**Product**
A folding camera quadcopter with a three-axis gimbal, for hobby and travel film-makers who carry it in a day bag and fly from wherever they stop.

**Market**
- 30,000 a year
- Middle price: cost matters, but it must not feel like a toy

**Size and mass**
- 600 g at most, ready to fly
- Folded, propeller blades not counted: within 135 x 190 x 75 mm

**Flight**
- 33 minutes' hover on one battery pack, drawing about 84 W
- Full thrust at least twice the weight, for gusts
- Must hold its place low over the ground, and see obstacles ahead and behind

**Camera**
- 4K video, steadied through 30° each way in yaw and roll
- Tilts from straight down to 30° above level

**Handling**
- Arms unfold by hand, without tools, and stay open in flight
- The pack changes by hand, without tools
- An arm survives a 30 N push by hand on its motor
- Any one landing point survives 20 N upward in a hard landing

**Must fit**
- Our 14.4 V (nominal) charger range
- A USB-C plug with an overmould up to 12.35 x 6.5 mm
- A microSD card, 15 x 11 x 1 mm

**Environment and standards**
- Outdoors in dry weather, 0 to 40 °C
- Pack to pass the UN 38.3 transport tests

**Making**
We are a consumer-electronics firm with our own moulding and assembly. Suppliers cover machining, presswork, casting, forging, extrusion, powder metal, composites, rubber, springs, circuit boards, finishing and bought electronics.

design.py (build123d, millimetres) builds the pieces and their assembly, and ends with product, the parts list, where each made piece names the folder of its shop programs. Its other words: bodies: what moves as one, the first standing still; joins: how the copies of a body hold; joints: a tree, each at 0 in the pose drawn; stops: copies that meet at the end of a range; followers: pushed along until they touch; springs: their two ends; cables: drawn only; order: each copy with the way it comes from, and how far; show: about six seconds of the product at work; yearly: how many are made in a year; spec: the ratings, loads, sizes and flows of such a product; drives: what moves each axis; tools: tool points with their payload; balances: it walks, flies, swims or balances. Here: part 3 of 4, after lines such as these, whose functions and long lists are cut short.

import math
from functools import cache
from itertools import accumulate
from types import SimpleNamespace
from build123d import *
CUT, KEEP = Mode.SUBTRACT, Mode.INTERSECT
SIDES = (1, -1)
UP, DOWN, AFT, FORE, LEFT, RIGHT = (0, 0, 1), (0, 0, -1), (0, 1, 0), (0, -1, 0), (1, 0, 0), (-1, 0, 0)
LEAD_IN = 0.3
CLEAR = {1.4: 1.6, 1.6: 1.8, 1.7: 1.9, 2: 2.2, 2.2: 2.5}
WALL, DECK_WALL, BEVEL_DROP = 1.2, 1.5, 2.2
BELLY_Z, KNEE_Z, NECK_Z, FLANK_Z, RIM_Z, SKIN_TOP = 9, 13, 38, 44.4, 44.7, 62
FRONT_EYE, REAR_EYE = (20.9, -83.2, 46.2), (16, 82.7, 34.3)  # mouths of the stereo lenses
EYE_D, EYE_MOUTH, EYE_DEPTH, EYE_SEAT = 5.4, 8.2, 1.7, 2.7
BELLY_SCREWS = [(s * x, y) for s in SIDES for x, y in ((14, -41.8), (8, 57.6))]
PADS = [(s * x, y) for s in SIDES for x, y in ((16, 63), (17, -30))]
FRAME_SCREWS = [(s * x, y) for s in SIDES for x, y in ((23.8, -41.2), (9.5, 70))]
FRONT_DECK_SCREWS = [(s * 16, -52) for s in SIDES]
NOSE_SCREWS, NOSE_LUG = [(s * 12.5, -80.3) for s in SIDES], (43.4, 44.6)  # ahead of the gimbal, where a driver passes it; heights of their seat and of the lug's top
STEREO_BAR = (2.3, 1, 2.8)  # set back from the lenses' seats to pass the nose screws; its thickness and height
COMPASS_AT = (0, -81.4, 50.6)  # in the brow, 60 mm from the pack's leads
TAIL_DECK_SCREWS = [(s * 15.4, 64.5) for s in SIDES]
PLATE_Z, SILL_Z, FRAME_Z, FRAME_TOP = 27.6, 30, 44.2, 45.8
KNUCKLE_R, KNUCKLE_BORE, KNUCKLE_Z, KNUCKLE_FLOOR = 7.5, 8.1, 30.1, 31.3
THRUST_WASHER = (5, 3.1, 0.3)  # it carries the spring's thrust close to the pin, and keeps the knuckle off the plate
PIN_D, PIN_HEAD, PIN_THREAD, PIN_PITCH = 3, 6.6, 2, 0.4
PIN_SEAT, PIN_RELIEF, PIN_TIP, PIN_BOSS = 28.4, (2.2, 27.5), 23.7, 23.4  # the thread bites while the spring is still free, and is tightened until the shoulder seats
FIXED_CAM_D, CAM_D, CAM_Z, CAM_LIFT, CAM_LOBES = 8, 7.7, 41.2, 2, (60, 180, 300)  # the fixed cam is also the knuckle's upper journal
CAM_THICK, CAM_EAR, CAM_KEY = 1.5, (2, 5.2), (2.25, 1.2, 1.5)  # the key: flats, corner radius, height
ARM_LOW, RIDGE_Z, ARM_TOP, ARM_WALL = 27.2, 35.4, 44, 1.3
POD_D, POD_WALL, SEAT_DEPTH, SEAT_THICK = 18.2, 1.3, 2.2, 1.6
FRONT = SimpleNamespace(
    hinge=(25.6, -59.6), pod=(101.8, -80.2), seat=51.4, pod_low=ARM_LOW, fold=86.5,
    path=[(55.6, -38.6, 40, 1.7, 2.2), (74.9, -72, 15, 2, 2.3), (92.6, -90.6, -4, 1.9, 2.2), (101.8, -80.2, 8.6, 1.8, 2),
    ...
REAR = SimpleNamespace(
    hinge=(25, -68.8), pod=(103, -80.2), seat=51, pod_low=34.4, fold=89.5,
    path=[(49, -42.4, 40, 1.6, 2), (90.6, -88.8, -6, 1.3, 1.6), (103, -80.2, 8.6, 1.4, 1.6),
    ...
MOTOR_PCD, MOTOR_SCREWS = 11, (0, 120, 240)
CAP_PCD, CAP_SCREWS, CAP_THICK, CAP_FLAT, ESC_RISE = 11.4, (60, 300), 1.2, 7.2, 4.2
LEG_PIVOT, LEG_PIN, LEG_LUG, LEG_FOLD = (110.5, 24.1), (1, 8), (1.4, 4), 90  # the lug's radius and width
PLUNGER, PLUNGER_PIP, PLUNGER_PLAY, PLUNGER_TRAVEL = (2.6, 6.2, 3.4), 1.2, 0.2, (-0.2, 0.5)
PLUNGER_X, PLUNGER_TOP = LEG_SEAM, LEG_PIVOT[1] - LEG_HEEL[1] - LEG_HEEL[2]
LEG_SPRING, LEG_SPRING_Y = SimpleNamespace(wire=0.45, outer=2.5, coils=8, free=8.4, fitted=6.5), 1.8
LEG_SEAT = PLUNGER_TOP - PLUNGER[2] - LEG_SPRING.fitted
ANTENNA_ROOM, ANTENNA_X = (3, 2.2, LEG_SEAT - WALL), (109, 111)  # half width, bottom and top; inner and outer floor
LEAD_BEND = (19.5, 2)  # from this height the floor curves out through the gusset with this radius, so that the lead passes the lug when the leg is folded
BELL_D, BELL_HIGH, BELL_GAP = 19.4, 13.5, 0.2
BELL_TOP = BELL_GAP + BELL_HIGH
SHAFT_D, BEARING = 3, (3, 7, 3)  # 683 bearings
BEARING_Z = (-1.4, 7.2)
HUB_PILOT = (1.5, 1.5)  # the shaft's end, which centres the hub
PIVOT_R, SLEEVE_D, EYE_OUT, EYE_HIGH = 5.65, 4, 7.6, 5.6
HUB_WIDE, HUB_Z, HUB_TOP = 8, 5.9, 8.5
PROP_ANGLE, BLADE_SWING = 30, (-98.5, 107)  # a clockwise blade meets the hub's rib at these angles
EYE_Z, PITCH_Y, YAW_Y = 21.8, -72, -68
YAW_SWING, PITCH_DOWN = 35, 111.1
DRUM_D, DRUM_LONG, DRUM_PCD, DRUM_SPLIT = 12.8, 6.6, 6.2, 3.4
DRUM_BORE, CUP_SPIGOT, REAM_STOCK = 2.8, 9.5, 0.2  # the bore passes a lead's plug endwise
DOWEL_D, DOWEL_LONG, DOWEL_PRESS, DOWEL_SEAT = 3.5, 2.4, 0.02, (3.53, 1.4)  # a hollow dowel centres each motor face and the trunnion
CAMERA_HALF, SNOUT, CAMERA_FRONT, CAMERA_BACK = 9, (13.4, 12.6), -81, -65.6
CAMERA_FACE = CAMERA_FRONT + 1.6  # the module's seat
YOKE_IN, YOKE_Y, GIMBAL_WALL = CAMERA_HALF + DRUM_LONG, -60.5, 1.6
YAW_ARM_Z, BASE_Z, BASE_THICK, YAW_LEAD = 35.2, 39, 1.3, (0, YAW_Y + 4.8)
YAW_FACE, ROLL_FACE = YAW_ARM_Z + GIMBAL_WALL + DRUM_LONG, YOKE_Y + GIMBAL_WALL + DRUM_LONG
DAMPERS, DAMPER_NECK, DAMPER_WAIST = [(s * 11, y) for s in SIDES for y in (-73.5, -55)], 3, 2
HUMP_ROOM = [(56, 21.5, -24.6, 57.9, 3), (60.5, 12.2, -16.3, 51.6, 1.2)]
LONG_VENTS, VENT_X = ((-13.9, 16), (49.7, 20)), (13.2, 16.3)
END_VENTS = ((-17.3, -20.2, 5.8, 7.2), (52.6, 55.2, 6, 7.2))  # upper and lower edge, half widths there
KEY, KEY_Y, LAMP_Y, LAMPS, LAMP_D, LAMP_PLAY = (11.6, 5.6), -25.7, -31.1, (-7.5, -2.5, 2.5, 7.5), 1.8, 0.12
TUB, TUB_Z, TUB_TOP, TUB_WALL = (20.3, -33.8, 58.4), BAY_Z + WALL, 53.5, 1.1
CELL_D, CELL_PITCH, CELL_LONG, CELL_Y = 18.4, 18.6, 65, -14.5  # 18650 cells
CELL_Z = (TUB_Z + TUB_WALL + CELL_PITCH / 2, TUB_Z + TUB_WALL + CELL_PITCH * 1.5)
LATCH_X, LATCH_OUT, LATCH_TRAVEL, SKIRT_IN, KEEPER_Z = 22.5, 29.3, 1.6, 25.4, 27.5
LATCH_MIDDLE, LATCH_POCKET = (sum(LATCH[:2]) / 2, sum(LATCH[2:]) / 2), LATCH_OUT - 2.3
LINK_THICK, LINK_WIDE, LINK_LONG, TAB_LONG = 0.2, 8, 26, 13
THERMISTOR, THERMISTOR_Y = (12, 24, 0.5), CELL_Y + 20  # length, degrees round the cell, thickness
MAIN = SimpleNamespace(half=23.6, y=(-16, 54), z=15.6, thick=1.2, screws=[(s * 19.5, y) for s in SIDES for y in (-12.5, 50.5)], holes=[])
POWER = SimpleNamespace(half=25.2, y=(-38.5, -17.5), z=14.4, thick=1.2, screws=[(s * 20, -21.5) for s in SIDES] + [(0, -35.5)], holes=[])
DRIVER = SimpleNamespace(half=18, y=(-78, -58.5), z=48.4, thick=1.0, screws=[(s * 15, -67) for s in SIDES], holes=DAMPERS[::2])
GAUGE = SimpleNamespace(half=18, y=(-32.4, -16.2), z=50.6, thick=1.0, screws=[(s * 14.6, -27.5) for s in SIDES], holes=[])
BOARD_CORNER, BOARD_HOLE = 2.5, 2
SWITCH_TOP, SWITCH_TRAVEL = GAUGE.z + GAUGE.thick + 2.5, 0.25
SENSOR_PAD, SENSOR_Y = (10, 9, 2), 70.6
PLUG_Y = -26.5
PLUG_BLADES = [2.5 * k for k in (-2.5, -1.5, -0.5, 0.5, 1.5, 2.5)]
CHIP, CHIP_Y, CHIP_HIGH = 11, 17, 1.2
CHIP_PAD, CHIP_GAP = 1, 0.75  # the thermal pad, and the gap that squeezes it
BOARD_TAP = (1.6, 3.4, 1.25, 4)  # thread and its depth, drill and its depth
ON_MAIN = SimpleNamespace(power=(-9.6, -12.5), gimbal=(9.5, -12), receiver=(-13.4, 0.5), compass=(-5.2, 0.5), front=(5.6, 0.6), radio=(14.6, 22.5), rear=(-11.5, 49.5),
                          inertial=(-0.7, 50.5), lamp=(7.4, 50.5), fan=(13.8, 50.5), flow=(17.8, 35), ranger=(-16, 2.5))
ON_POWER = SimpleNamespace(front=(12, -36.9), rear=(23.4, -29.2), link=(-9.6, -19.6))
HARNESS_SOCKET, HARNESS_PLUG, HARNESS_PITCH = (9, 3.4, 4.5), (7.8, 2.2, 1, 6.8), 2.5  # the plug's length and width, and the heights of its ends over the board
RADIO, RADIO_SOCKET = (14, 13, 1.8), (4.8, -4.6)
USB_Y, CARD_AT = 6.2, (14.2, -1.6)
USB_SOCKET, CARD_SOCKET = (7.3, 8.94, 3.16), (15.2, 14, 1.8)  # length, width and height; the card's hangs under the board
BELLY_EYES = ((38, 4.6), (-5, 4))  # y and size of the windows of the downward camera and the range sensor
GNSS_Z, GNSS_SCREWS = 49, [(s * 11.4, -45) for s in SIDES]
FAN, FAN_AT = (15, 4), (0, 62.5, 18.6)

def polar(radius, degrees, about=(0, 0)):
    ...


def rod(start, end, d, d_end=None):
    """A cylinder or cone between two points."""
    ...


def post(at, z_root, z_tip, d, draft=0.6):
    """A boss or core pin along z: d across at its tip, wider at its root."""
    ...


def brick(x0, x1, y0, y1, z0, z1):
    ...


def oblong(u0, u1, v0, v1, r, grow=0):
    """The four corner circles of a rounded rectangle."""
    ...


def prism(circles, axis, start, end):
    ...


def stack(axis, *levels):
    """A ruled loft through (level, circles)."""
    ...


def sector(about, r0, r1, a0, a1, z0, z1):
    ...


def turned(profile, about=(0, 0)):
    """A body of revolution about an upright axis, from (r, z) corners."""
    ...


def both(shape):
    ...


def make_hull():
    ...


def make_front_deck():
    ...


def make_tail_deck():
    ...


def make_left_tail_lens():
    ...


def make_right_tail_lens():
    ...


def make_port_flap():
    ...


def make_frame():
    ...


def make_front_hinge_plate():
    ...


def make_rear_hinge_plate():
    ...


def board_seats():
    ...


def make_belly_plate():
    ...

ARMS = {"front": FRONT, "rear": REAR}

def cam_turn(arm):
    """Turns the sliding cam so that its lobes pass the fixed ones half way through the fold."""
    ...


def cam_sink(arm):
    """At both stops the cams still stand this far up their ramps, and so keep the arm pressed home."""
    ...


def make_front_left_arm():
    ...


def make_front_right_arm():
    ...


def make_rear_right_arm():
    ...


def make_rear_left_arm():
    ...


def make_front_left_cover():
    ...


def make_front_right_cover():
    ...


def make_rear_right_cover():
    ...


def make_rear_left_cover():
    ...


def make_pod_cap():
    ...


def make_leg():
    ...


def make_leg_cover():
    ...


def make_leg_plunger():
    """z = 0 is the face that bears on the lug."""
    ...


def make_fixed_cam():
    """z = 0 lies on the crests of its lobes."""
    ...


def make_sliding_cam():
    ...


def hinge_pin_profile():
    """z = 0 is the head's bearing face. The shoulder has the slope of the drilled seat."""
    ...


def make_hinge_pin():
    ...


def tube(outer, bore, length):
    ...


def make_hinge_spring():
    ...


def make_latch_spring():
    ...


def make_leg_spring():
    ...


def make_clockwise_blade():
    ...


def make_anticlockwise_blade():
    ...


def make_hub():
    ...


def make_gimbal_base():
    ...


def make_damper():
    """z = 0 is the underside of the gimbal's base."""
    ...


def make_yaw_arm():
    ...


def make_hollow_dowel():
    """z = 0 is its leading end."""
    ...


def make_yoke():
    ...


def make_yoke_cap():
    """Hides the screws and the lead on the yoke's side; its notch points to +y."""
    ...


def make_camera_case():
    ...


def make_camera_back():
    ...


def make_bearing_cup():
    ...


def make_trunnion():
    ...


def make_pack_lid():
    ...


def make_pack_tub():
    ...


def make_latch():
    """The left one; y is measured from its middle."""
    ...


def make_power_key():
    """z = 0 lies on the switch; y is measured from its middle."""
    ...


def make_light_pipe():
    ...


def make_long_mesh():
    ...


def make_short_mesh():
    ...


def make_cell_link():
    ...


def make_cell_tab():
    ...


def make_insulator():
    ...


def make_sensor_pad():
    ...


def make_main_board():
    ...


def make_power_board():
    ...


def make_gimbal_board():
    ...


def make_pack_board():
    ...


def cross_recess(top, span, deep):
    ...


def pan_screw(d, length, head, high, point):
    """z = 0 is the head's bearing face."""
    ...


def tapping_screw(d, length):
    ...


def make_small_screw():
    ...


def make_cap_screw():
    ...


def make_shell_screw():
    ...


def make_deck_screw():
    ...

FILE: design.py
def make_frame_screw():
    return tapping_screw(2.2, 9.5)


def make_motor_screw():
    return pan_screw(1.6, 4, 3.2, 1.3, 0.2)


def make_gimbal_screw():
    return pan_screw(1.6, 4, 2.8, 0.8, 0.2)


def make_short_screw():
    return pan_screw(1.6, 3, 2.8, 0.8, 0.2)


def make_blade_screw():
    with BuildPart() as screw:
        add(turned([(0, -10), (0.8, -10), (1, -9.8), (1, 0), (1.9, 0), (1.9, 0.7), (1.6, 0.9), (0, 0.9)]))
        add(cross_recess(0.9, 2.7, 0.8), mode=CUT)
    return screw.part


def make_leg_pin():
    r, long = LEG_PIN[0] / 2, LEG_PIN[1]
    with BuildPart() as pin:
        add(turned([(0, 0), (r - 0.1, 0), (r, 0.3), (r, long - 0.3), (r - 0.1, long), (0, long)]))
    return pin.part


def make_thrust_washer():
    return tube(*THRUST_WASHER)


def make_motor_stator():
    """Base, bearing tube and twelve wound teeth; z = 0 is the top of the pod."""
    with BuildPart() as stator:
        add(turned([(2.6, -SEAT_DEPTH), (7.5, -SEAT_DEPTH), (7.5, 0.6), (4.3, 0.6), (4.3, 10.2), (3.5, 10.2), (3.5, BEARING_Z[1]), (3, BEARING_Z[1]), (3, BEARING_Z[0] + 3),
                    (3.5, BEARING_Z[0] + 3), (3.5, BEARING_Z[0]), (2.6, BEARING_Z[0])]))
        with BuildSketch(Plane.XY.offset(2.4)):
            with PolarLocations(5.9, 12):
                Rectangle(3.4, 0.9)
            with PolarLocations(7.4, 12):
                Rectangle(0.5, 3)
        extrude(amount=6.4)
        with BuildSketch(Plane.XY.offset(1.5)):
            with PolarLocations(6, 12):
                Rectangle(2.1, 2.2)
        extrude(amount=8.2)
        add([post(polar(MOTOR_PCD / 2, a), -3, 1, 1.6, 0) for a in MOTOR_SCREWS], mode=CUT)
    return stator.part


def make_motor_bell():
    """Bell, fourteen magnets, shaft and retaining ring."""
    r, inner, ceiling, shaft = BELL_D / 2, BELL_D / 2 - 0.8, BELL_TOP - 3.2, SHAFT_D / 2
    low, high, pilot_r, end = BEARING_Z[0], BEARING_Z[1] + BEARING[2], HUB_PILOT[0] / 2, BELL_TOP + HUB_PILOT[1]
    with BuildPart() as bell:
        add(turned([(0, -2.6), (shaft, -2.6), (shaft, low - 0.5), (2.1, low - 0.5), (2.1, low), (shaft, low), (shaft, high), (2.1, high), (2.1, ceiling), (inner, ceiling), (inner, BELL_GAP),
                    (r, BELL_GAP), (r, BELL_TOP - 0.7), (r - 0.7, BELL_TOP), (pilot_r, BELL_TOP), (pilot_r, end - LEAD_IN), (pilot_r - LEAD_IN, end), (0, end)]))
        with BuildSketch(Plane.XY.offset(2)):
            with PolarLocations(8.5, 14):
                Rectangle(1, 2.9)
        extrude(amount=7.2)
        with BuildSketch(Plane.XY.offset(BELL_TOP)):
            with Locations(*[(s * PIVOT_R, 0) for s in SIDES]):
                Circle(1)
            with Locations(*[(0, s * PIVOT_R) for s in SIDES]):
                Circle(0.5)
        extrude(amount=ceiling - BELL_TOP, mode=CUT)
    return bell.part


def make_motor_bearing():
    return tube(BEARING[1], BEARING[0], BEARING[2])


def make_bearing_inner():
    return tube(4.3, BEARING[0], BEARING[2])


def make_bearing_outer():
    return tube(BEARING[1], 4.4, BEARING[2])


def make_gimbal_stator():
    """z = 0 is its mounting face. Nine wound teeth stand in the rotor's cup."""
    r, face, seat, deep = DRUM_D / 2, DRUM_LONG - DRUM_SPLIT - 0.2, DOWEL_SEAT[0] / 2, DOWEL_SEAT[1]
    with BuildPart() as stator:
        add(turned([(seat, 0), (r - 0.3, 0), (r, 0.3), (r, face), (3.6, face), (3.6, face + 0.9), (2.05, face + 0.9), (2.05, deep), (seat, deep)]))
        with BuildSketch(Plane.XY.offset(face)):
            with PolarLocations(4.2, 9):
                Rectangle(1.8, 1.7)
        extrude(amount=0.9)
        add([post((s * DRUM_PCD / 2, 0), -1, face - 0.1, 1.6, 0) for s in SIDES], mode=CUT)
    return stator.part


def make_gimbal_rotor():
    """Drawn in its place on the stator: magnet cup and hollow shaft."""
    r, skirt, ceiling = DRUM_D / 2, DRUM_LONG - DRUM_SPLIT, DRUM_LONG - 2.65
    bore, seat, deep = DRUM_BORE / 2, DOWEL_SEAT[0] / 2, DOWEL_SEAT[1]
    with BuildPart() as rotor:
        add(turned([(bore, deep + 0.1), (2, deep + 0.1), (2, ceiling), (5.4, ceiling), (5.4, skirt), (r - 0.2, skirt), (r, skirt + 0.2), (r, DRUM_LONG - 0.3), (r - 0.3, DRUM_LONG),
                    (seat, DRUM_LONG), (seat, DRUM_LONG - deep), (bore, DRUM_LONG - deep)]))
        add([post((s * DRUM_PCD / 2, 0), DRUM_LONG + 1, ceiling - 0.02, 1.6, 0) for s in SIDES], mode=CUT)
    return rotor.part


def module(*boxes, holes=(), d=BOARD_HOLE):
    """A bought module: a board and what stands on it, as boxes."""
    with BuildPart() as unit:
        add([brick(*box) for box in boxes])
        for at in holes:
            add(post(at, -1, 10, d, 0), mode=CUT)
    return unit.part


def make_motor_controller():
    with BuildPart() as unit:
        with BuildSketch():
            Circle(7.1)
            with Locations(*[polar(CAP_PCD / 2, a) for a in CAP_SCREWS]):
                Circle(CLEAR[1.4] / 2, mode=CUT)
        extrude(amount=0.8)
        with BuildSketch(Plane.XY.offset(0.8)):  # six transistors above
            with GridLocations(3, 2.9, 3, 2):
                Rectangle(2.4, 2.3)
        extrude(amount=0.9)
        with BuildSketch():  # the controller chip below
            with Locations((-1.5, 0)):
                Rectangle(4, 4)
        extrude(amount=-0.9)
    return unit.part


def make_antenna():
    half, low, high = ANTENNA_ROOM
    return module((ANTENNA_X[0], ANTENNA_X[0] + 0.5, 0.4 - half, half - 0.4, low + 0.4, high - 0.4))


def stereo_camera(mouth, bar):
    """Two cameras on one stiff bar, drawn in place. bar: how far it is set back, its thickness and its height."""
    (x, y, z), (back, thick, high) = mouth, bar
    out = math.copysign(1, y)
    seat = y - out * EYE_SEAT
    with BuildPart() as unit:
        add(brick(-x, x, seat - out * back, seat - out * (back + thick), z + 0.2 - high / 2, z + 0.2 + high / 2))
        for s in SIDES:
            add(brick(s * (x - 3), s * (x + 2.8), seat, seat - out * 3.6, z - 2.8, z + 2.7))
            add(rod((s * x, seat, z), (s * x, y - out * EYE_DEPTH, z), EYE_D - 0.1))
    return unit.part


def make_front_stereo_camera():
    return stereo_camera(FRONT_EYE, STEREO_BAR)


def make_rear_stereo_camera():
    return stereo_camera(REAR_EYE, (0, 1.2, 4.8))


def make_camera_module():
    face = CAMERA_FACE
    with BuildPart() as unit:
        add(brick(-4.8, 4.8, face, face + 8.6, EYE_Z - 4.5, EYE_Z + 4.5))
        add(brick(-5.1, 5.1, face + 8.6, face + 10.4, EYE_Z - 4.9, EYE_Z + 4.9))
        add(rod((0, face, EYE_Z), (0, face - 0.9, EYE_Z), 9))
        add(rod((0, face - 0.3, EYE_Z), (0, face - 1, EYE_Z), 3, 7), mode=CUT)
    return unit.part


def make_camera_window():
    wide, high = SNOUT
    with BuildPart() as glass:
        add(prism(oblong(0.85 - wide / 2, wide / 2 - 0.85, EYE_Z - high / 2 + 0.85, EYE_Z + high / 2 - 0.85, 1.4), "y", CAMERA_FRONT, CAMERA_FRONT + 0.5))
    return glass.part


def make_downward_camera():
    with BuildPart() as unit:
        add([brick(-3.5, 3.5, -3.5, 3.5, 0, 3.6), post((0, 0), 0, -1.1, BELLY_EYES[0][1] - 0.1, 0)])
    return unit.part


def make_range_sensor():
    with BuildPart() as unit:
        add([brick(-4, 4, -3, 3, 0, 2.6), post((0, 0), 0, -1.1, BELLY_EYES[1][1] - 0.1, 0)])
    return unit.part


def make_satellite_receiver():
    return module((-9.4, 9.4, -56, -36.5, 0, 1), (-13.6, 13.6, -48, -42, 0, 1), (-9, 9, -55, -37, 1, 5), holes=GNSS_SCREWS)


def make_compass():
    return module((-4, 4, -3, 3, 0, 0.8), (-1.5, 1.5, -1.5, 1.5, 0.8, 1.8))


def make_inertial_module():
    return module((-5, 5, -4.5, 4.5, 0, 2.6), (-2, 2, -2, 2, 2.6, 3.6))


def make_tail_lamp():
    return module((-14, 14, -1.5, 1.5, 0, 0.8), (-10, -7, -0.5, 1.3, 0.8, 2.6), (7, 10, -0.5, 1.3, 0.8, 2.6))


def make_processor():
    return module((-CHIP / 2, CHIP / 2, -CHIP / 2, CHIP / 2, -CHIP_HIGH, 0))


def make_radio_module():
    """A shield can on its own board, with two antenna sockets along the front edge."""
    wide, long, high = RADIO
    with BuildPart() as unit:
        add([brick(-wide / 2, wide / 2, -long / 2, long / 2, 0, 0.6), brick(0.5 - wide / 2, wide / 2 - 0.5, RADIO_SOCKET[1] + 2, long / 2 - 0.5, 0.6, high)])
        add(both(post(RADIO_SOCKET, 0.6, high, 2, 0)))
    return unit.part


def make_usb_socket():
    """z = 0 lies on the main board, and x = 0 is the mouth."""
    long, wide, high = USB_SOCKET
    with BuildPart() as socket:
        add(prism(oblong(-wide / 2, wide / 2, 0, high, 1.2), "x", -long, 0))
        add(prism(oblong(0.3 - wide / 2, wide / 2 - 0.3, 0.3, high - 0.3, 0.9), "x", -6.2, 1), mode=CUT)
        add(brick(-6.7, -1, -3.3, 3.3, high / 2 - 0.35, high / 2 + 0.35))  # tongue
    return socket.part


def make_card_socket():
    """z = 0 is the underside of the main board; the card enters from +x."""
    long, wide, high = CARD_SOCKET
    with BuildPart() as socket:
        add(brick(-long / 2, long / 2, -wide / 2, wide / 2, -high, 0))
        add(brick(0.5 - long / 2, long / 2 + 1, -5.6, 5.6, -1.4, -0.3), mode=CUT)
    return socket.part


def make_thermal_pad():
    return module((-CHIP / 2, CHIP / 2, -CHIP / 2, CHIP / 2, -CHIP_PAD, 0))


def make_fan():
    """Blows along y."""
    side, deep = FAN
    with BuildPart() as fan:
        add(prism(oblong(-side / 2, side / 2, -side / 2, side / 2, 1), "y", 0, deep))
        add(rod((0, -1, 0), (0, deep + 1, 0), side - 1.2), mode=CUT)
        add(rod((0, 0, 0), (0, deep, 0), 6))
        add([Rot(Y=a) * brick(-side / 2 + 0.3, side / 2 - 0.3, 0, 0.6, -0.4, 0.4) for a in (0, 90)])
        add([Rot(Y=72 * k) * Pos(0, 2.3, 0) * Rot(X=40) * brick(2, 6.4, -1.6, 1.6, -0.15, 0.15) for k in range(5)])
    return fan.part


def blades(low, high, thick):
    return [(x - thick / 2, x + thick / 2, -1.8, 1.8, low, high) for x in PLUG_BLADES]


def make_pack_plug():
    """z = 0 lies on the power board."""
    return module((-9, 9, -3, 3, 0, 5.5), *blades(5.5, 12.5, 0.6))


def make_pack_socket():
    with BuildPart() as socket:
        add(brick(-9.5, 9.5, -3.5, 3.5, 0, 8))
        add([brick(*box) for box in blades(-1, 6.5, 0.6)], mode=CUT)
    return socket.part


def harness_key(grow=0):
    """The plug's section; two corners of one end are cut off, so that it goes in one way only."""
    x, y = (size / 2 + grow for size in HARNESS_PLUG[:2])
    return [(-x, -y), (x - 0.7, -y), (x, 0.7 - y), (x, y - 0.7), (x - 0.7, y), (-x, y)]


def make_harness_socket():
    """z = 0 lies on the power board."""
    long, wide, high = HARNESS_SOCKET
    with BuildPart() as socket:
        add(brick(-long / 2, long / 2, -wide / 2, wide / 2, 0, high))
        add(stack("z", (HARNESS_PLUG[2], harness_key(-0.01)), (high - LEAD_IN, harness_key(-0.01)), (high + 0.1, harness_key(LEAD_IN))), mode=CUT)
    return socket.part


def make_harness_plug():
    """Drawn in its place in the socket."""
    (long, wide, high), (low, top) = HARNESS_SOCKET, HARNESS_PLUG[2:]
    with BuildPart() as plug:
        add(prism(harness_key(), "z", low, top))
        add(brick(-long / 2, long / 2, -wide / 2, wide / 2, top - 1, top))
    return plug.part


def make_cell():
    r = CELL_D / 2
    with BuildPart() as cell:
        add(turned([(0, 0), (r - 0.4, 0), (r, 0.5), (r, 63.3), (r - 0.4, 63.8), (3.3, 63.8), (3.3, CELL_LONG), (0, CELL_LONG)]))
    return cell.part


def make_cell_thermistor():
    """A film that lies on a cell's wall; z is the cell's axis."""
    long, degrees, thick = THERMISTOR
    with BuildPart() as film:
        add(sector((0, 0), CELL_D / 2, CELL_D / 2 + thick, -degrees / 2, degrees / 2, 0, long))
    return film.part


def make_switch_body():
    """z = 0 is the top of the plunger."""
    with BuildPart() as body:
        add(brick(-2.6, 2.6, -2.6, 2.6, GAUGE.z + GAUGE.thick - SWITCH_TOP, -0.8))
        add(post((0, 0), 0, -1.3 - SWITCH_TRAVEL, 2.3, 0), mode=CUT)
    return body.part


def make_switch_plunger():
    with BuildPart() as plunger:
        add(post((0, 0), 0, -1.3, 2.2, 0))
    return plunger.part


def make_foot_pad():
    with BuildPart() as pad:
        add(rod((0, 0, 0), (0, 0, -3), 8, 6.7))
    return pad.part


# ======== Assembly

# The four corners: name, arm, its hand (-1 is mirrored), and the turn that brings its drawing there. Diagonal corners have the same hand.
CORNERS = [SimpleNamespace(name=name, arm=arm, hand=hand, turn=turn) for name, arm, hand, turn in
           (("front left", FRONT, 1, 0), ("front right", FRONT, -1, 0), ("rear left", REAR, -1, 180), ("rear right", REAR, 1, 180))]


def point(corner, x, y, z):
    """Where a point of the front left drawing lies at that corner."""
    flip = -1 if corner.turn else 1
    return [flip * corner.hand * x, flip * y, z]


def facing(at, way, across=None):
    """Puts a piece's origin at a point with its +z along a way; a screw's head lies that way."""
    return Location(Plane(tuple(at), x_dir=across, z_dir=way))


def at_pod(corner, z):
    return facing(point(corner, *corner.arm.pod, z), UP, point(corner, 1, 0, 0))


def at_hinge(corner, z, turn=0):
    return facing(point(corner, *corner.arm.hinge, z), UP, point(corner, *polar(1, turn), 0))


def at_rotor(corner, rise=0, turn=0):
    return Location(point(corner, *corner.arm.pod, corner.arm.seat + rise), (0, 0, 90 - corner.hand * PROP_ANGLE + turn))


def at_leg(side):
    return Location((0, FRONT.pod[1], 0), (0, 0, 90 - 90 * side))


def at_latch(side):
    return Location((0, LATCH_MIDDLE[0], 0), (0, 0, 90 - 90 * side))


def at_mesh(middle, low, high, along):
    """Lays a mesh under a slope of the hump."""
    normal = Vector(along).cross(Vector(high) - Vector(low)).normalized()
    return facing(middle, normal if normal.Z < 0 else -normal, along)


(Z0, HALF0, FRONT0, REAR0, _), (Z1, HALF1, FRONT1, REAR1, _) = HUMP_ROOM
VENT_MIDDLE = sum(VENT_X) / 2
LONG_MESHES = [at_mesh((s * VENT_MIDDLE, y, Z0 + (Z1 - Z0) * (HALF0 - VENT_MIDDLE) / (HALF0 - HALF1)), (s * HALF0, 0, Z0), (s * HALF1, 0, Z1), AFT) for s in SIDES for y in (1.5, 34.3)]
SHORT_MESHES = [at_mesh((0, (a + b) / 2, Z0 + (Z1 - Z0) * (y0 - (a + b) / 2) / (y0 - y1)), (0, y0, Z0), (0, y1, Z1), LEFT) for (a, b, *_), y0, y1 in zip(END_VENTS, (FRONT0, REAR0), (FRONT1, REAR1))]
CELL_END = CELL_Y + CELL_LONG
CELLS = [facing((s * CELL_PITCH / 2, CELL_Y if aft else CELL_END, z), AFT if aft else FORE) for s, z, aft in ((1, CELL_Z[1], False), (1, CELL_Z[0], True), (-1, CELL_Z[0], False), (-1, CELL_Z[1], True))]
LINKS = [facing((s * CELL_PITCH / 2, CELL_END, sum(CELL_Z) / 2), AFT, UP) for s in SIDES] + [facing((0, CELL_Y, CELL_Z[0]), FORE, LEFT)]
DRUMS = [facing((0, YAW_Y, YAW_FACE), DOWN, LEFT), facing((0, ROLL_FACE, EYE_Z), FORE, LEFT), facing((YOKE_IN, PITCH_Y, EYE_Z), RIGHT, UP)]
TRUNNION_AT = facing((-YOKE_IN, PITCH_Y, EYE_Z), LEFT, AFT)
# The far side of each wall that a gimbal motor is screwed to: at the yaw, roll and pitch stators, then at their rotors, then at the trunnion.
DRUM_WALLS = ([place * Pos(Z=-wall) * Rot(X=180) for place, wall in zip(DRUMS, (BASE_THICK, GIMBAL_WALL, GIMBAL_WALL))]
              + [place * Pos(Z=DRUM_LONG + wall) for place, wall in zip(DRUMS, (GIMBAL_WALL, GIMBAL_WALL, WALL + 0.06))] + [TRUNNION_AT * Pos(Z=-GIMBAL_WALL) * Rot(180, 0, -90)])
# The two thin walls take shorter screws, whose tips stay clear of the motors' insides.
GIMBAL_SCREWS, SHORT_SCREWS = ([place * Pos(s * DRUM_PCD / 2, 0) for place in places for s in SIDES] for places in ([*DRUM_WALLS[1:5], DRUM_WALLS[6]], DRUM_WALLS[::5]))
# Each dowel stands half in its wall.
DOWELS = ([place * Pos(Z=DOWEL_LONG / 2) * Rot(X=180) for place in DRUMS] + [place * Pos(Z=DRUM_LONG - DOWEL_LONG / 2) for place in DRUMS] + [TRUNNION_AT * Pos(Z=DOWEL_LONG / 2) * Rot(X=180)])
INSULATORS = [facing((0, CELL_Y - LINK_THICK, sum(CELL_Z) / 2), FORE, LEFT), facing((0, CELL_END + LINK_THICK, sum(CELL_Z) / 2), AFT, RIGHT)]
THERMISTOR_AT = facing((CELL_PITCH / 2, THERMISTOR_Y, CELL_Z[0]), AFT, (-1, 0, 1))
# In the order of the corners; x runs from the plus pin to the throttle's.
HARNESS_AT = [facing((s * x, y, POWER.z + POWER.thick), UP, along or (s, 0, 0)) for (x, y), along in ((ON_POWER.front, None), (ON_POWER.rear, AFT)) for s in SIDES]
BEARING_AT = facing((-CAMERA_HALF - DRUM_SPLIT + BEARING[2], PITCH_Y, EYE_Z), RIGHT)
HERE = Location()

if __name__ == "__main__":
    (small_screw, cap_screw, shell_screw, deck_screw, frame_screw, motor_screw, blade_screw, gimbal_screw, short_screw, leg_pin, thrust_washer) = (
        make_small_screw(), make_cap_screw(), make_shell_screw(), make_deck_screw(), make_frame_screw(), make_motor_screw(), make_blade_screw(), make_gimbal_screw(), make_short_screw(), make_leg_pin(),
        make_thrust_washer())
    (stator, bell, motor_bearing, controller, antenna, cell, foot_pad, gimbal_stator, gimbal_rotor, harness_socket, harness_plug) = (
        make_motor_stator(), make_motor_bell(), make_motor_bearing(), make_motor_controller(), make_antenna(), make_cell(), make_foot_pad(), make_gimbal_stator(), make_gimbal_rotor(),
        make_harness_socket(), make_harness_plug())
    leg_plunger, leg_spring, hollow_dowel, insulator = make_leg_plunger(), make_leg_spring(), make_hollow_dowel(), make_insulator()
    (pod_cap, leg, leg_cover, fixed_cam, sliding_cam, hinge_pin, hinge_spring, hub, clockwise, anticlockwise, damper, yoke_cap, latch, latch_spring, long_mesh, short_mesh, cell_link, cell_tab) = (
        make_pod_cap(), make_leg(), make_leg_cover(), make_fixed_cam(), make_sliding_cam(), make_hinge_pin(), make_hinge_spring(), make_hub(), make_clockwise_blade(), make_anticlockwise_blade(),
        make_damper(), make_yoke_cap(), make_latch(), make_latch_spring(), make_long_mesh(), make_short_mesh(), make_cell_link(), make_cell_tab())
    assembly = Compound(children=[
        HERE * make_hull(),  # Hull-1
        HERE * make_front_deck(),  # Front deck-1
        HERE * make_tail_deck(),  # Tail deck-1
        HERE * make_left_tail_lens(),  # Left tail lens-1
        HERE * make_right_tail_lens(),  # Right tail lens-1
        HERE * make_port_flap(),  # Port flap-1
        HERE * make_frame(),  # Frame-1
        HERE * make_front_hinge_plate(),  # Front hinge plate-1
        Rot(Z=180) * make_rear_hinge_plate(),  # Rear hinge plate-1
        HERE * make_belly_plate(),  # Belly plate-1
        *[Pos(*at, BELLY_Z) * foot_pad for at in PADS],  # Foot pad
        *[Pos(*at, SILL_Z + WALL) * frame_screw for at in FRAME_SCREWS],  # Frame screw
        *[facing((*at, FRAME_Z), DOWN) * deck_screw for at in TAIL_DECK_SCREWS + FRONT_DECK_SCREWS],  # Deck screw
        *[facing((*at, NOSE_LUG[0]), DOWN) * deck_screw for at in NOSE_SCREWS],  # Deck screw
        *[Pos(*at, b.z + b.thick) * motor_screw for b in (MAIN, POWER) for at in b.screws],  # Board screw
        *[facing((*at, BELLY_Z), DOWN) * shell_screw for at in BELLY_SCREWS],  # Shell screw
        *[Pos(*at, DRIVER.z + DRIVER.thick) * shell_screw for at in DRIVER.screws],  # Shell screw
        *[Pos(*at, GNSS_Z + 1) * shell_screw for at in GNSS_SCREWS],  # Shell screw
        *[Pos(*at, GAUGE.z + GAUGE.thick) * shell_screw for at in GAUGE.screws],  # Shell screw
        Pos(Z=MAIN.z) * make_main_board(),  # Main board-1
        Pos(Z=POWER.z) * make_power_board(),  # Power board-1
        Pos(MAIN.half, USB_Y, MAIN.z + MAIN.thick) * make_usb_socket(),  # USB socket-1
        Pos(*CARD_AT, MAIN.z) * make_card_socket(),  # Card socket-1

        Pos(Z=DRIVER.z) * make_gimbal_board(),  # Gimbal board-1
        Pos(0, CHIP_Y, MAIN.z) * make_processor(),  # Processor-1
        Pos(0, CHIP_Y, MAIN.z - CHIP_HIGH) * make_thermal_pad(),  # Thermal pad-1
        Pos(0, PLUG_Y, POWER.z + POWER.thick) * make_pack_plug(),  # Pack plug-1
        Pos(*ON_MAIN.radio, MAIN.z + MAIN.thick) * make_radio_module(),  # Radio module-1
        *[place * harness_socket for place in HARNESS_AT],  # Harness socket
        *[place * harness_plug for place in HARNESS_AT],  # Harness plug
        Pos(*FAN_AT) * make_fan(),  # Fan-1
        HERE * make_front_stereo_camera(),  # Front stereo camera-1
        HERE * make_rear_stereo_camera(),  # Rear stereo camera-1
        Pos(0, BELLY_EYES[0][0], BELLY_Z + WALL) * make_downward_camera(),  # Downward camera-1
        Pos(0, BELLY_EYES[1][0], BELLY_Z + WALL) * make_range_sensor(),  # Range sensor-1
        Pos(Z=GNSS_Z) * make_satellite_receiver(),  # Satellite receiver-1
        Pos(*COMPASS_AT) * make_compass(),  # Compass-1
        Pos(0, SENSOR_Y - 1.2, FRAME_TOP) * make_sensor_pad(),  # Sensor pad-1
        Pos(0, SENSOR_Y - 1.2, FRAME_TOP + SENSOR_PAD[2]) * make_inertial_module(),  # Inertial module-1
        Pos(0, 75.8, FRAME_TOP) * make_tail_lamp(),  # Tail lamp-1
        HERE * make_front_left_arm(),  # Front left arm-1
        HERE * make_front_right_arm(),  # Front right arm-1
        Rot(Z=180) * make_rear_left_arm(),  # Rear left arm-1
        Rot(Z=180) * make_rear_right_arm(),  # Rear right arm-1
        HERE * make_front_left_cover(),  # Front left cover-1
        HERE * make_front_right_cover(),  # Front right cover-1
        Rot(Z=180) * make_rear_left_cover(),  # Rear left cover-1
        Rot(Z=180) * make_rear_right_cover(),  # Rear right cover-1
        *[facing(point(c, x, y - 1.2, z), point(c, 0, 1, 0)) * small_screw for c in CORNERS for x, y, z in c.arm.screws],  # Cover screw
        *[at_hinge(c, SILL_Z) * thrust_washer for c in CORNERS],  # Thrust washer
        *[at_hinge(c, KNUCKLE_FLOOR) * hinge_spring for c in CORNERS],  # Hinge spring
        *[at_hinge(c, CAM_Z - cam_sink(c.arm), cam_turn(c.arm)) * sliding_cam for c in CORNERS],  # Sliding cam
        *[at_hinge(c, CAM_Z) * fixed_cam for c in CORNERS],  # Fixed cam
        *[at_hinge(c, FRAME_TOP) * hinge_pin for c in CORNERS],  # Hinge pin
        *[at_pod(c, c.arm.seat) * stator for c in CORNERS],  # Motor stator
        *[at_pod(c, c.arm.seat + z) * motor_bearing for c in CORNERS for z in BEARING_Z],  # Motor bearing
        *[at_rotor(c) * bell for c in CORNERS],  # Motor bell
        *[at_pod(c, c.arm.seat - SEAT_DEPTH - SEAT_THICK) * facing((*polar(MOTOR_PCD / 2, a), 0), DOWN) * motor_screw for c in CORNERS for a in MOTOR_SCREWS],  # Motor screw
        *[at_pod(c, c.arm.pod_low + ESC_RISE) * controller for c in CORNERS],  # Motor controller
        *[at_pod(c, c.arm.pod_low) * pod_cap for c in CORNERS],  # Pod cap
        *[at_pod(c, c.arm.pod_low + 1.3) * facing((*polar(CAP_PCD / 2, a), 0), DOWN) * cap_screw for c in CORNERS for a in CAP_SCREWS],  # Cap screw
        *[at_rotor(c, BELL_TOP) * hub for c in CORNERS],  # Hub
        *[at_rotor(c, BELL_TOP, turn) * anticlockwise for c in CORNERS if c.hand > 0 for turn in (0, 180)],  # Anticlockwise blade
        *[at_rotor(c, BELL_TOP, turn) * clockwise for c in CORNERS if c.hand < 0 for turn in (0, 180)],  # Clockwise blade
        *[at_rotor(c, BELL_TOP + HUB_TOP - 1, turn) * Pos(PIVOT_R, 0) * blade_screw for c in CORNERS for turn in (0, 180)],  # Blade screw
        *[at_leg(s) * leg for s in SIDES],  # Leg
        *[at_leg(s) * leg_cover for s in SIDES],  # Leg cover
        *[at_leg(s) * antenna for s in SIDES],  # Antenna
        *[at_leg(s) * facing((LEG_PIVOT[0], -LEG_PIN[1] / 2, LEG_PIVOT[1]), AFT) * leg_pin for s in SIDES],  # Leg pin
        *[at_leg(s) * Pos(PLUNGER_X, 0, PLUNGER_TOP) * leg_plunger for s in SIDES],  # Leg plunger
        *[at_leg(s) * Pos(PLUNGER_X, s * end * LEG_SPRING_Y, LEG_SEAT) * leg_spring for s in SIDES for end in SIDES],  # Leg spring
        HERE * make_gimbal_base(),  # Gimbal base-1
        *[Pos(*at, BASE_Z) * damper for at in DAMPERS],  # Damper
        *[place * gimbal_stator for place in DRUMS],  # Gimbal stator
        *[place * gimbal_rotor for place in DRUMS],  # Gimbal rotor
        *[place * gimbal_screw for place in GIMBAL_SCREWS],  # Gimbal screw
        *[place * short_screw for place in SHORT_SCREWS],  # Short screw
        *[place * hollow_dowel for place in DOWELS],  # Hollow dowel
        HERE * make_yaw_arm(),  # Yaw arm-1
        HERE * make_yoke(),  # Yoke-1
        *[facing((s * (YOKE_IN + GIMBAL_WALL), PITCH_Y, EYE_Z), (s, 0, 0), (0, 0, -s)) * yoke_cap for s in SIDES],  # Yoke cap
        TRUNNION_AT * make_trunnion(),  # Trunnion-1
        BEARING_AT * make_bearing_inner(),  # Pitch bearing inner-1
        BEARING_AT * make_bearing_outer(),  # Pitch bearing outer-1
        facing((-CAMERA_HALF, PITCH_Y, EYE_Z), RIGHT) * make_bearing_cup(),  # Bearing cup-1
        HERE * make_camera_case(),  # Camera case-1
        HERE * make_camera_back(),  # Camera back-1
        HERE * make_camera_module(),  # Camera module-1
        HERE * make_camera_window(),  # Camera window-1
        HERE * make_pack_lid(),  # Pack lid-1
        HERE * make_pack_tub(),  # Pack tub-1
        *[place * long_mesh for place in LONG_MESHES],  # Long mesh
        *[place * short_mesh for place in SHORT_MESHES],  # Short mesh
        *[place * cell for place in CELLS],  # Cell
        *[place * cell_link for place in LINKS],  # Cell link
        *[facing((s * CELL_PITCH / 2, CELL_Y, CELL_Z[1] - 2), FORE, UP) * cell_tab for s in SIDES],  # Cell tab
        *[place * insulator for place in INSULATORS],  # Insulator
        THERMISTOR_AT * make_cell_thermistor(),  # Cell thermistor-1
        Pos(0, PLUG_Y, TUB_Z + TUB_WALL) * make_pack_socket(),  # Pack socket-1
        Pos(Z=GAUGE.z) * make_pack_board(),  # Pack board-1
        Pos(0, KEY_Y, SWITCH_TOP) * make_switch_body(),  # Switch body-1
        Pos(0, KEY_Y, SWITCH_TOP) * make_switch_plunger(),  # Switch plunger-1
        Pos(0, KEY_Y, SWITCH_TOP) * make_power_key(),  # Power key-1
        HERE * make_light_pipe(),  # Light pipe-1
        *[at_latch(s) * latch for s in SIDES],  # Latch
        *[at_latch(s) * facing((LATCH_POCKET, 0, LATCH_MIDDLE[1]), RIGHT) * latch_spring for s in SIDES],  # Latch spring
    ])


# ======== The product

WHITE, GREY, BLACK = "#f1f1f1 plastic", "#3d3e40 plastic", "black plastic"
MADE = {  # material and finish
    **dict.fromkeys(["Hull", "Front deck", "Tail deck"], ("PC-ABS", WHITE)),
    **dict.fromkeys(["Pack lid", "Power key"], ("PC-ABS V0", WHITE)), "Pack tub": ("PC-ABS V0", GREY),
    **dict.fromkeys(["Left tail lens", "Right tail lens"], ("PC", "#dfe2e0 plastic")), "Light pipe": ("PC", "#1c1c1e plastic"),
    "Port flap": ("TPU", WHITE), "Latch": ("acetal (POM)", WHITE), "Frame": ("PA6-GF30", WHITE),
    **dict.fromkeys(["Front hinge plate", "Rear hinge plate", "Belly plate"], ("aluminium A380", "#f1f1f1 paint")),
    **{f"{c.name.capitalize()} {part}": ("PA6-GF30", GREY) for c in CORNERS for part in ("arm", "cover")},
    **dict.fromkeys(["Hub", "Clockwise blade", "Anticlockwise blade"], ("PA6-GF30", "#454648 plastic")),
    **dict.fromkeys(["Leg", "Leg cover"], ("PA6", GREY)), "Pod cap": ("PC-ABS", GREY),
    **dict.fromkeys(["Sliding cam", "Leg plunger"], ("acetal (POM)", "white plastic")), "Fixed cam": ("stainless steel 304", "stainless steel"), "Hinge pin": ("cold-heading steel C10C", "zinc steel"),
    **dict.fromkeys(["Hinge spring", "Latch spring", "Leg spring"], ("spring steel", "steel")),
    **dict.fromkeys(["Gimbal base", "Yaw arm", "Yoke", "Camera case"], ("aluminium A380", "#2a2a2c paint")),
    **dict.fromkeys(["Yoke cap", "Camera back"], ("PC-ABS", "#2a2a2c plastic")), **dict.fromkeys(["Trunnion", "Bearing cup"], ("aluminium 6061-T6", "#3a3a3c paint")),
    "Damper": ("silicone", "grey rubber"), "Sensor pad": ("foam", "black rubber"), "Hollow dowel": ("brass C360", "brass"), "Insulator": ("card", "card"),
    **dict.fromkeys(["Long mesh", "Short mesh"], ("aluminium 5052-H32", "#1a1a1a paint")),
    **dict.fromkeys(["Cell link", "Cell tab"], ("copper", "copper")),
    **dict.fromkeys(["Main board", "Power board", "Gimbal board", "Pack board"], ("FR4", "green plastic")),
}


def tapped(d, pitch, places, z0, z1):
    return [{"male": False, "d": d, "pitch": pitch, "from": [*at, z0], "to": [*at, z1]} for at in places]


def unit(name, grams, finish=BLACK, **more):
    return {"bought": name, "grams": grams, "finish": finish, **more}


MOTOR = "brushless outrunner motor 1816, 2060 KV, 14.4 V, 8 A"
GIMBAL_MOTOR = "brushless gimbal motor 1002, 5 V, hollow shaft of 2.8 bore, Hall angle sensor, lead with plug"
HARNESS_PAIR = "wire-to-board power {}, 3 way, 2.5 pitch, keyed, 8 A"
SWITCH = "tactile switch 5.2 x 5.2 x 2.5, surface mount, 1.6 N"
DRUM_HOLES = [(s * DRUM_PCD / 2, 0) for s in SIDES]
BOUGHT = {
    "Cover screw": {"bought": "TAPPING 1.4x4", "finish": "blackened steel"}, "Cap screw": {"bought": "TAPPING 1.4x7", "finish": "blackened steel"},
    "Shell screw": {"bought": "TAPPING 1.7x5"}, "Deck screw": {"bought": "TAPPING 1.7x7"}, "Frame screw": {"bought": "TAPPING 2.2x9.5"},
    **dict.fromkeys(["Motor screw", "Board screw"], {"bought": "ISO7045 M1.6x4 with locking patch", "finish": "blackened steel"}),
    **{name: unit(f"precision pan-head cross-recess screw M1.6 x {long}, JCIS 10-70 type 3, with locking patch", 0.08, "blackened steel", material="steel",
                  threads=[{"male": True, "d": 1.6, "pitch": 0.35, "from": [0, 0, 0], "to": [0, 0, -long]}]) for name, long in (("Gimbal screw", 4), ("Short screw", 3))},
    "Blade screw": unit("wafer-head cross-recess screw M2 x 10 with locking patch", 0.26, "#4a4b4d paint", material="steel", threads=[{"male": True, "d": 2, "pitch": 0.4, "from": [0, 0, 0], "to": [0, 0, -10]}]),
    "Leg pin": {"bought": "ISO2338 1x8"}, "Foot pad": {"bought": "FOOT 8x3"},
    "Thrust washer": unit("PTFE thrust washer 3.1 x 5 x 0.3", 0.01, "white plastic", material="PTFE"),
    "Motor stator": unit(MOTOR, 10.4, "copper", material="steel", threads=tapped(1.6, 0.35, [polar(MOTOR_PCD / 2, a) for a in MOTOR_SCREWS], -SEAT_DEPTH, 0.6)),
    "Motor bell": unit(MOTOR, 10.6, "#4a4b4d paint", material="aluminium", threads=tapped(2, 0.4, [(s * PIVOT_R, 0) for s in SIDES], BELL_TOP, BELL_TOP - 3.2)),
    "Motor bearing": unit(MOTOR, 0.5, "steel", material="steel"),
    "Motor controller": unit("brushless speed controller 20 A, 4S, round 14.2, with status lamp", 1.6, "green plastic"),
    "Gimbal stator": unit(GIMBAL_MOTOR, 2.6, "#3a3a3c paint", material="aluminium", threads=tapped(1.6, 0.35, DRUM_HOLES, 0, 2.9)),
    "Gimbal rotor": unit(GIMBAL_MOTOR, 2.2, "#3a3a3c paint", material="aluminium", threads=tapped(1.6, 0.35, DRUM_HOLES, DRUM_LONG, DRUM_LONG - 2.65)),
    "Pitch bearing inner": {"bought": "BEARING 683"}, "Pitch bearing outer": {"bought": "BEARING 683"},
    "Camera module": unit("4K camera module with 85 degree lens and inertial sensor, four-lane MIPI, micro-coaxial lead with plug, 3.3 V 0.8 W", 4),
    "Camera window": unit("cover glass 11.7 x 10.9 x 0.5", 0.16, "clear", material="glass"),
    "Front stereo camera": unit("VGA stereo camera module with its own clock and MIPI bridge, 42 mm base, 3.3 V 0.3 W", 2.5),
    "Rear stereo camera": unit("VGA stereo camera module with its own clock and MIPI bridge, 32 mm base, 3.3 V 0.3 W", 2.2),
    "Downward camera": unit("optical flow camera module, 3.3 V 0.1 W", 0.6), "Range sensor": unit("time-of-flight range sensor module, 3.3 V 0.1 W", 0.4),
    "Satellite receiver": unit("GNSS receiver module with 18 mm patch antenna, 3.3 V 0.15 W", 8, "#c9b79a plastic"),
    "Compass": unit("three-axis compass module, 3.3 V", 0.3, "green plastic"), "Inertial module": unit("six-axis inertial sensor and barometer module in a metal case, 3.3 V", 2, "steel"),
    "Tail lamp": unit("LED strip module, two lamps, 5 V 0.2 W", 0.3, "white plastic"), "Antenna": unit("printed meander antenna 5.8 GHz with coaxial lead", 0.2, "copper"),
    "Radio module": unit("shielded 5.8 GHz transceiver module with amplifiers and filters, SDIO, two U.FL sockets, 3.3 V 0.9 W", 0.9, "steel"),
    "Processor": unit("4K video processor with 512 MB of memory in its package, BGA 11 x 11, 1.4 W", 0.5), "Thermal pad": unit("thermal pad 11 x 11 x 1", 0.2, "#e9a8c0 rubber", material="silicone"),
    "Fan": unit("axial fan 15 x 15 x 4, 5 V 0.25 W", 1.3),
    "USB socket": unit("USB-C receptacle, 16 pin, surface mount, 3.16 high", 0.8, "steel"), "Card socket": unit("push-push microSD socket 15.2 x 14 x 1.8, surface mount", 0.6, "steel"),
    "Pack plug": unit("blade battery plug, 6 way, 40 A", 1.8, "brass"), "Pack socket": unit("blade battery socket, 6 way, 40 A", 2.4),
    "Harness socket": unit(HARNESS_PAIR.format("header"), 0.3), "Harness plug": unit(HARNESS_PAIR.format("plug"), 0.3, "white plastic"),
    "Cell": unit("high-drain lithium-ion cell 18650, 3.6 V 3200 mAh, 25 A, 35 A for 10 s", 47, "#3f7fbf plastic", material="steel"),
    "Cell thermistor": unit("film thermistor NTC 10k with leads", 0.05, "#c98a2b plastic"),
    "Switch body": unit(SWITCH, 0.1), "Switch plunger": unit(SWITCH, 0.02),
}
PIECES = {**{name: {"folder": name.lower().replace(" ", "_"), "material": material, "finish": finish} for name, (material, finish) in MADE.items()}, **BOUGHT}
PIECES["Hinge pin"]["threads"] = [{"male": True, "d": PIN_THREAD, "pitch": PIN_PITCH, "from": [0, 0, hinge_pin_profile()[3][1] - PIN_PITCH], "to": [0, 0, PIN_TIP - FRAME_TOP]}]
for name, arm in ARMS.items():
    PIECES[name.capitalize() + " hinge plate"]["threads"] = tapped(PIN_THREAD, PIN_PITCH, [(s * arm.hinge[0], arm.hinge[1]) for s in SIDES], PIN_RELIEF[1], PIN_BOSS)
PIECES["Belly plate"]["threads"] = [hole for at, z in board_seats() for hole in tapped(BOARD_TAP[0], 0.35, [at], z, z - BOARD_TAP[1])]
PIECES["Trunnion"]["threads"] = tapped(1.6, 0.35, [(y, x) for x, y in DRUM_HOLES], 0, DRUM_LONG - DRUM_SPLIT - 0.3)

def copies(name, *numbers):
    return [f"{name}-{n}" for n in numbers]


def share(name, k, each):
    """The copies of a piece that belong to corner k."""
    return copies(name, *range(k * each + 1, (k + 1) * each + 1))


def put(what, way=None, travel=30, **more):
    step = {"put": [what] if isinstance(what, str) else what, **more}
    return {**step, "from": list(way), "travel": travel} if way else step


def hinge(name, on, moves, at, axis, **more):
    return {"name": name, "type": "hinge", "on": on, "moves": moves, "at": list(at), "axis": list(axis), **more}


def slide(name, on, moves, at, axis, travel, **more):
    return {"name": name, "type": "slide", "on": on, "moves": moves, "at": list(at), "axis": list(axis), "range": travel, **more}


def cable(d, finish, *runs):
    """A cable through runs of (body, points)."""
    points = [(body, Vector(*p)) for body, run in runs for p in run]
    ways = [(b[1] - a[1]).normalized() for a, b in zip(points[:1] + points, points[1:] + points[-1:])]
    return {"d": d, "finish": finish + " rubber", "through": [[body, list(p), list(way)] for (body, p), way in zip(points, ways)]}


def beside(points, shift):
    """A wire next to another: above it where they run level, and behind it where they climb."""
    return [[x, y + shift * (1 - level), z + shift * level] for (x, y, z), (a, b, c) in zip(points, [*points[1:], points[-2]]) for level in [abs(c - z) < math.hypot(a - x, b - y)]]


BODIES = {"body": ["Hull-1"]}
JOINTS, JOINS, STOPS, FOLLOWERS, SPRINGS, DRIVES, CABLES, ARM_STEPS, PROP_STEPS = ([] for _ in range(9))

PHASE_WIRE, PACK_WIRE = 1.35, 2.6  # AWG 20 and AWG 14 in PTFE
# Harness in the drawing of each arm: from its plug along the body, then along the arm to its controller.
HARNESS = {"front": ([(12, -38, 27), (12.4, -38.2, 31.4), (14.4, -41.6, 35), (19, -45.2, 36.9), (21.8, -48.3, 36.9), (23.8, -50.4, 36.9), (27, -51.2, 36.9)],
                     [(32, -54.5, 36.9), (34.4, -61, 36.9), (38.5, -67.8, 36.9), (55, -75.6, 36.4), (75, -82.4, 36.4), (91, -82.2, 36.6), (96, -81.4, 35.6), (97, -80.6, FRONT.pod_low + ESC_RISE + 0.8)]),
           "rear": ([(23.4, 26, 26.6), (23.1, 18, 25), (22.7, 8, 22.4), (22.7, -16, 22.4), (23.8, -42, 23.6), (24.2, -48.5, 29), (23.6, -52.6, 35.6), (22.8, -56.6, 36.9), (24.1, -59.1, 36.9), (27, -60.3, 36.9)],
                    [(30.6, -61.4, 36.9), (32.7, -68.5, 37.2), (34.6, -74.4, 37.2), (46, -77.6, 36.6), (86, -78.5, 37.6), (95, -79, 37.5), (98.4, -79.6, REAR.pod_low + ESC_RISE)])}

for k, c in enumerate(CORNERS):
    n, title, arm, rotor, cam = k + 1, c.name.capitalize(), c.name + " arm", c.name + " rotor", c.name + " cam"
    side = point(c, 1, 0, 0)[0]
    plate = "Front hinge plate-1" if c.arm is FRONT else "Rear hinge plate-1"
    motor = [f"Motor stator-{n}", f"Motor bell-{n}", *share("Motor bearing", k, 2)]
    blades_here = share("Anticlockwise blade" if c.hand > 0 else "Clockwise blade", k // 2, 2)
    BODIES[arm] = [f"{title} arm-1", f"{title} cover-1", *share("Cover screw", k, 4), motor[0], *motor[2:], *share("Motor screw", k, 3), f"Motor controller-{n}", f"Pod cap-{n}", *share("Cap screw", k, 2),
                   f"Hinge spring-{n}", f"Thrust washer-{n}"]
    BODIES[cam] = [f"Sliding cam-{n}"]
    BODIES[rotor] = [motor[1], f"Hub-{n}", *share("Blade screw", k, 2)]
    JOINTS += [hinge(c.name + " fold", "body", arm, point(c, *c.arm.hinge, RIDGE_Z), (0, 0, c.hand), range=[0, c.arm.fold], holds_by=[f"Sliding cam-{n}", f"Fixed cam-{n}"], lifted=True),
               slide(cam, arm, cam, point(c, *c.arm.hinge, CAM_Z), DOWN, [-cam_sink(c.arm), CAM_LIFT - cam_sink(c.arm) + 0.1]),
               hinge(rotor, arm, rotor, point(c, *c.arm.pod, c.arm.seat), (0, 0, c.hand))]
    STOPS += [{"joint": c.name + " fold", "at": at, "between": [f"{title} arm-1", plate]} for at in (0, c.arm.fold)]
    FOLLOWERS.append({"joint": cam, "between": [f"Sliding cam-{n}", f"Fixed cam-{n}"], "toward": -1})
    SPRINGS.append({"copy": f"Hinge spring-{n}", "from": [arm, point(c, *c.arm.hinge, KNUCKLE_FLOOR)], "to": [cam, point(c, *c.arm.hinge, CAM_Z - CAM_THICK - cam_sink(c.arm))]})
    DRIVES.append({"joint": rotor, "by": motor[:2], "rated": 0.037, "peak": 0.09, "speed": 29700 * 6})  # at 8 A and 20 A in the phases, and without load
    JOINS += [[f"Thrust washer-{n}", f"{title} arm-1", "press"], [f"Fixed cam-{n}", "Frame-1", "press"], [f"Harness socket-{n}", "Power board-1", "solder"], [f"Harness plug-{n}", f"Harness socket-{n}", "press"]]
    for j, blade in enumerate(blades_here):
        name = f"{c.name} blade {j + 1}"
        BODIES[name] = [blade]
        JOINTS.append(hinge(name, rotor, name, (at_rotor(c, BELL_TOP, 180 * j) * Pos(PIVOT_R, 0, 3)).position, (0, 0, -c.hand), range=list(BLADE_SWING), holds_by="load"))  # spinning throws it straight
    steps = [put(f"{title} arm-1"), put(f"Thrust washer-{n}", DOWN), put(motor, UP), put(share("Motor screw", k, 3), DOWN), put(f"Motor controller-{n}", DOWN), put(f"Pod cap-{n}", DOWN),
             put(share("Cap screw", k, 2), DOWN), put(f"{title} cover-1", point(c, 0, 1, 0)), put(share("Cover screw", k, 4), point(c, 0, 1, 0))]
    along_body, along_arm = ([point(c, *p) for p in run] for run in HARNESS["front" if c.arm is FRONT else "rear"])
    px, py = c.arm.pod
    for d, colour, rise, pin in ((PHASE_WIRE, "black", -1.4, -1), (PHASE_WIRE, "black", 0, 0), (0.6, "black", 1, 1)):  # plus, minus, throttle
        tail = [(HARNESS_AT[k] * Pos(pin * HARNESS_PITCH, 0, HARNESS_PLUG[3] + up)).position for up in (0, 1.5)]
        CABLES.append(cable(d, colour, ("body", [*tail, *beside(along_body, rise)]), (arm, [[x, y, z + rise] for x, y, z in along_arm[:-1]] + [Vector(along_arm[-1]) + Vector(0, rise, 0)])))
    CABLES += [cable(PHASE_WIRE, colour, (arm, [point(c, *polar(0.8, a, (px - MOTOR_PCD / 2, py)), z) for z in (c.arm.pod_low + ESC_RISE + 0.8, c.arm.seat - 5, c.arm.seat - SEAT_DEPTH)]))
               for colour, a in (("red", 0), ("yellow", 120), ("blue", 240))]
    if c.arm is FRONT:
        name, plunger, springs = c.name[6:] + " leg", c.name[6:] + " plunger", share("Leg spring", k, 2)
        BODIES[name] = [f"Leg-{n}", f"Leg cover-{n}", f"Antenna-{n}", f"Leg pin-{n}", *springs]
        BODIES[plunger] = [f"Leg plunger-{n}"]
        JOINTS += [hinge(name, arm, name, point(c, LEG_PIVOT[0], py, LEG_PIVOT[1]), (0, side, 0), range=[0, LEG_FOLD], holds_by=[f"Leg plunger-{n}", f"{title} arm-1"], lifted=True),
                   slide(plunger, name, plunger, point(c, PLUNGER_X, py, PLUNGER_TOP), DOWN, list(PLUNGER_TRAVEL))]
        STOPS.append({"joint": name, "at": 0, "between": [f"Leg-{n}", f"{title} arm-1"]})
        FOLLOWERS.append({"joint": plunger, "between": [f"Leg plunger-{n}", f"{title} arm-1"], "toward": -1})
        SPRINGS += [{"copy": spring, "from": [name, point(c, PLUNGER_X, y, LEG_SEAT)], "to": [plunger, point(c, PLUNGER_X, y, LEG_SEAT + LEG_SPRING.fitted)]}
                    for spring, end in zip(springs, SIDES) for y in [py + end * LEG_SPRING_Y]]
        JOINS += [[f"Leg cover-{n}", f"Leg-{n}", "weld"], [f"Antenna-{n}", f"Leg cover-{n}", "glue"]]
        outboard, inboard = (side, 0, 0), (-side, 0, 0)
        steps += [put(f"Leg pin-{n}", AFT),
                  {"group": name, "steps": [put(f"Leg-{n}"), {"group": plunger, "steps": [put(f"Leg plunger-{n}"), put(springs, DOWN)]}, put("@" + plunger, inboard)]}, put("@" + name, outboard),
                  {"group": name + " cover", "steps": [put(f"Leg cover-{n}"), put(f"Antenna-{n}", outboard)]}, put(f"@{name} cover", inboard)]
        socket = (ON_MAIN.radio[0] + side * RADIO_SOCKET[0], ON_MAIN.radio[1] + RADIO_SOCKET[1], MAIN.z + MAIN.thick + RADIO[2])
        # The antenna's lead lies in a bow between the controller and the cap, which takes up what the folding leg pushes back.
        in_pod = ((89.6, -82, 37.6), (92.6, -82, 34), (95.6, -82.4, 29.7), (99, -82.8, 29.4), (102.6, -81, 29.9), (105.9, py, 30.8), (108.4, py, 28.4))
        CABLES.append(cable(0.8, "black", ("body", [socket, (socket[0] - 2, 14.5, 19.6), *[point(c, *p) for p in ((14.6, 11, 19.9), (15, -9, 19.9), (18.2, -30, 19.8), (18.2, -36.6, 20.6), (16.4, -38.2, 26), (15, -38.6, 33))],
                                                    *[[x, y, z + 1.7] for x, y, z in along_body[2:]]]),
                            (arm, [[x, y, z + 1.7] for x, y, z in along_arm[:-3]] + [point(c, *p) for p in in_pod]),
                            (name, [point(c, x, py, z) for x, z in ((108.55, LEAD_BEND[0]), (108.7, PLUNGER_TOP - PLUNGER[2] - 1), (109.9, LEG_SEAT + 3.4), (110, LEG_SEAT), (109.8, ANTENNA_ROOM[2] - 1))])))
    ARM_STEPS += [{"group": arm, "steps": steps}, put("@" + arm, (side, 0, 0), 40)]
    PROP_STEPS += [{"group": c.name + " propeller", "steps": [put(f"Hub-{n}"), put(blades_here, DOWN)]}, put(f"@{c.name} propeller", UP), put(share("Blade screw", k, 2), UP)]

BODIES["yaw arm"] = ["Gimbal rotor-1", "Yaw arm-1", "Gimbal stator-2", *copies("Gimbal screw", 1, 2, 5, 6), *copies("Hollow dowel", 2, 4)]
BODIES["yoke"] = ["Gimbal rotor-2", "Yoke-1", "Gimbal stator-3", "Trunnion-1", "Pitch bearing inner-1", *copies("Yoke cap", 1, 2), *copies("Gimbal screw", 3, 4, 7, 8, 9, 10), *copies("Hollow dowel", 3, 5, 7)]
BODIES["camera"] = ["Gimbal rotor-3", "Camera case-1", "Camera back-1", "Camera module-1", "Camera window-1", "Bearing cup-1", "Pitch bearing outer-1", *copies("Short screw", 3, 4), "Hollow dowel-6"]
MESHES = copies("Long mesh", 1, 2, 3, 4) + copies("Short mesh", 1, 2)
BODIES["pack"] = ["Pack lid-1", "Pack tub-1", *MESHES, *copies("Cell", 1, 2, 3, 4), *copies("Cell link", 1, 2, 3), *copies("Cell tab", 1, 2), "Pack socket-1", "Pack board-1", "Switch body-1", "Light pipe-1",
                  *copies("Insulator", 1, 2), "Cell thermistor-1", *copies("Shell screw", 9, 10), *copies("Latch spring", 1, 2)]
BODIES["power key"] = ["Power key-1", "Switch plunger-1"]

JOINTS += [hinge("gimbal yaw", "body", "yaw arm", (0, YAW_Y, YAW_FACE - 3), UP, range=[-YAW_SWING, YAW_SWING]),
           hinge("gimbal roll", "yaw arm", "yoke", (0, ROLL_FACE - 3, EYE_Z), FORE, range=[-35, 35]),
           hinge("gimbal pitch", "yoke", "camera", (0, PITCH_Y, EYE_Z), RIGHT, range=[-PITCH_DOWN, 45]),
           slide("pack lift", "body", "pack", (0, 12, TUB_Z), UP, [0, 45], comes_out=True, holds_by=["Latch-1", "Frame-1"], after={"left latch": LATCH_TRAVEL, "right latch": LATCH_TRAVEL}),
           slide("power key", "pack", "power key", (0, KEY_Y, SWITCH_TOP), DOWN, [0, SWITCH_TRAVEL], holds_by=["Switch plunger-1", "Switch body-1"])]
# Motors that fit these drums give 1.5 mN m at 0.2 A; the unbalance of camera and yoke asks 0.3.
DRIVES += [{"joint": "gimbal " + axis, "by": [f"Gimbal stator-{n}", f"Gimbal rotor-{n}"], "rated": 0.0015, "peak": 0.003, "speed": 120} for n, axis in enumerate(("yaw", "roll", "pitch"), 1)]
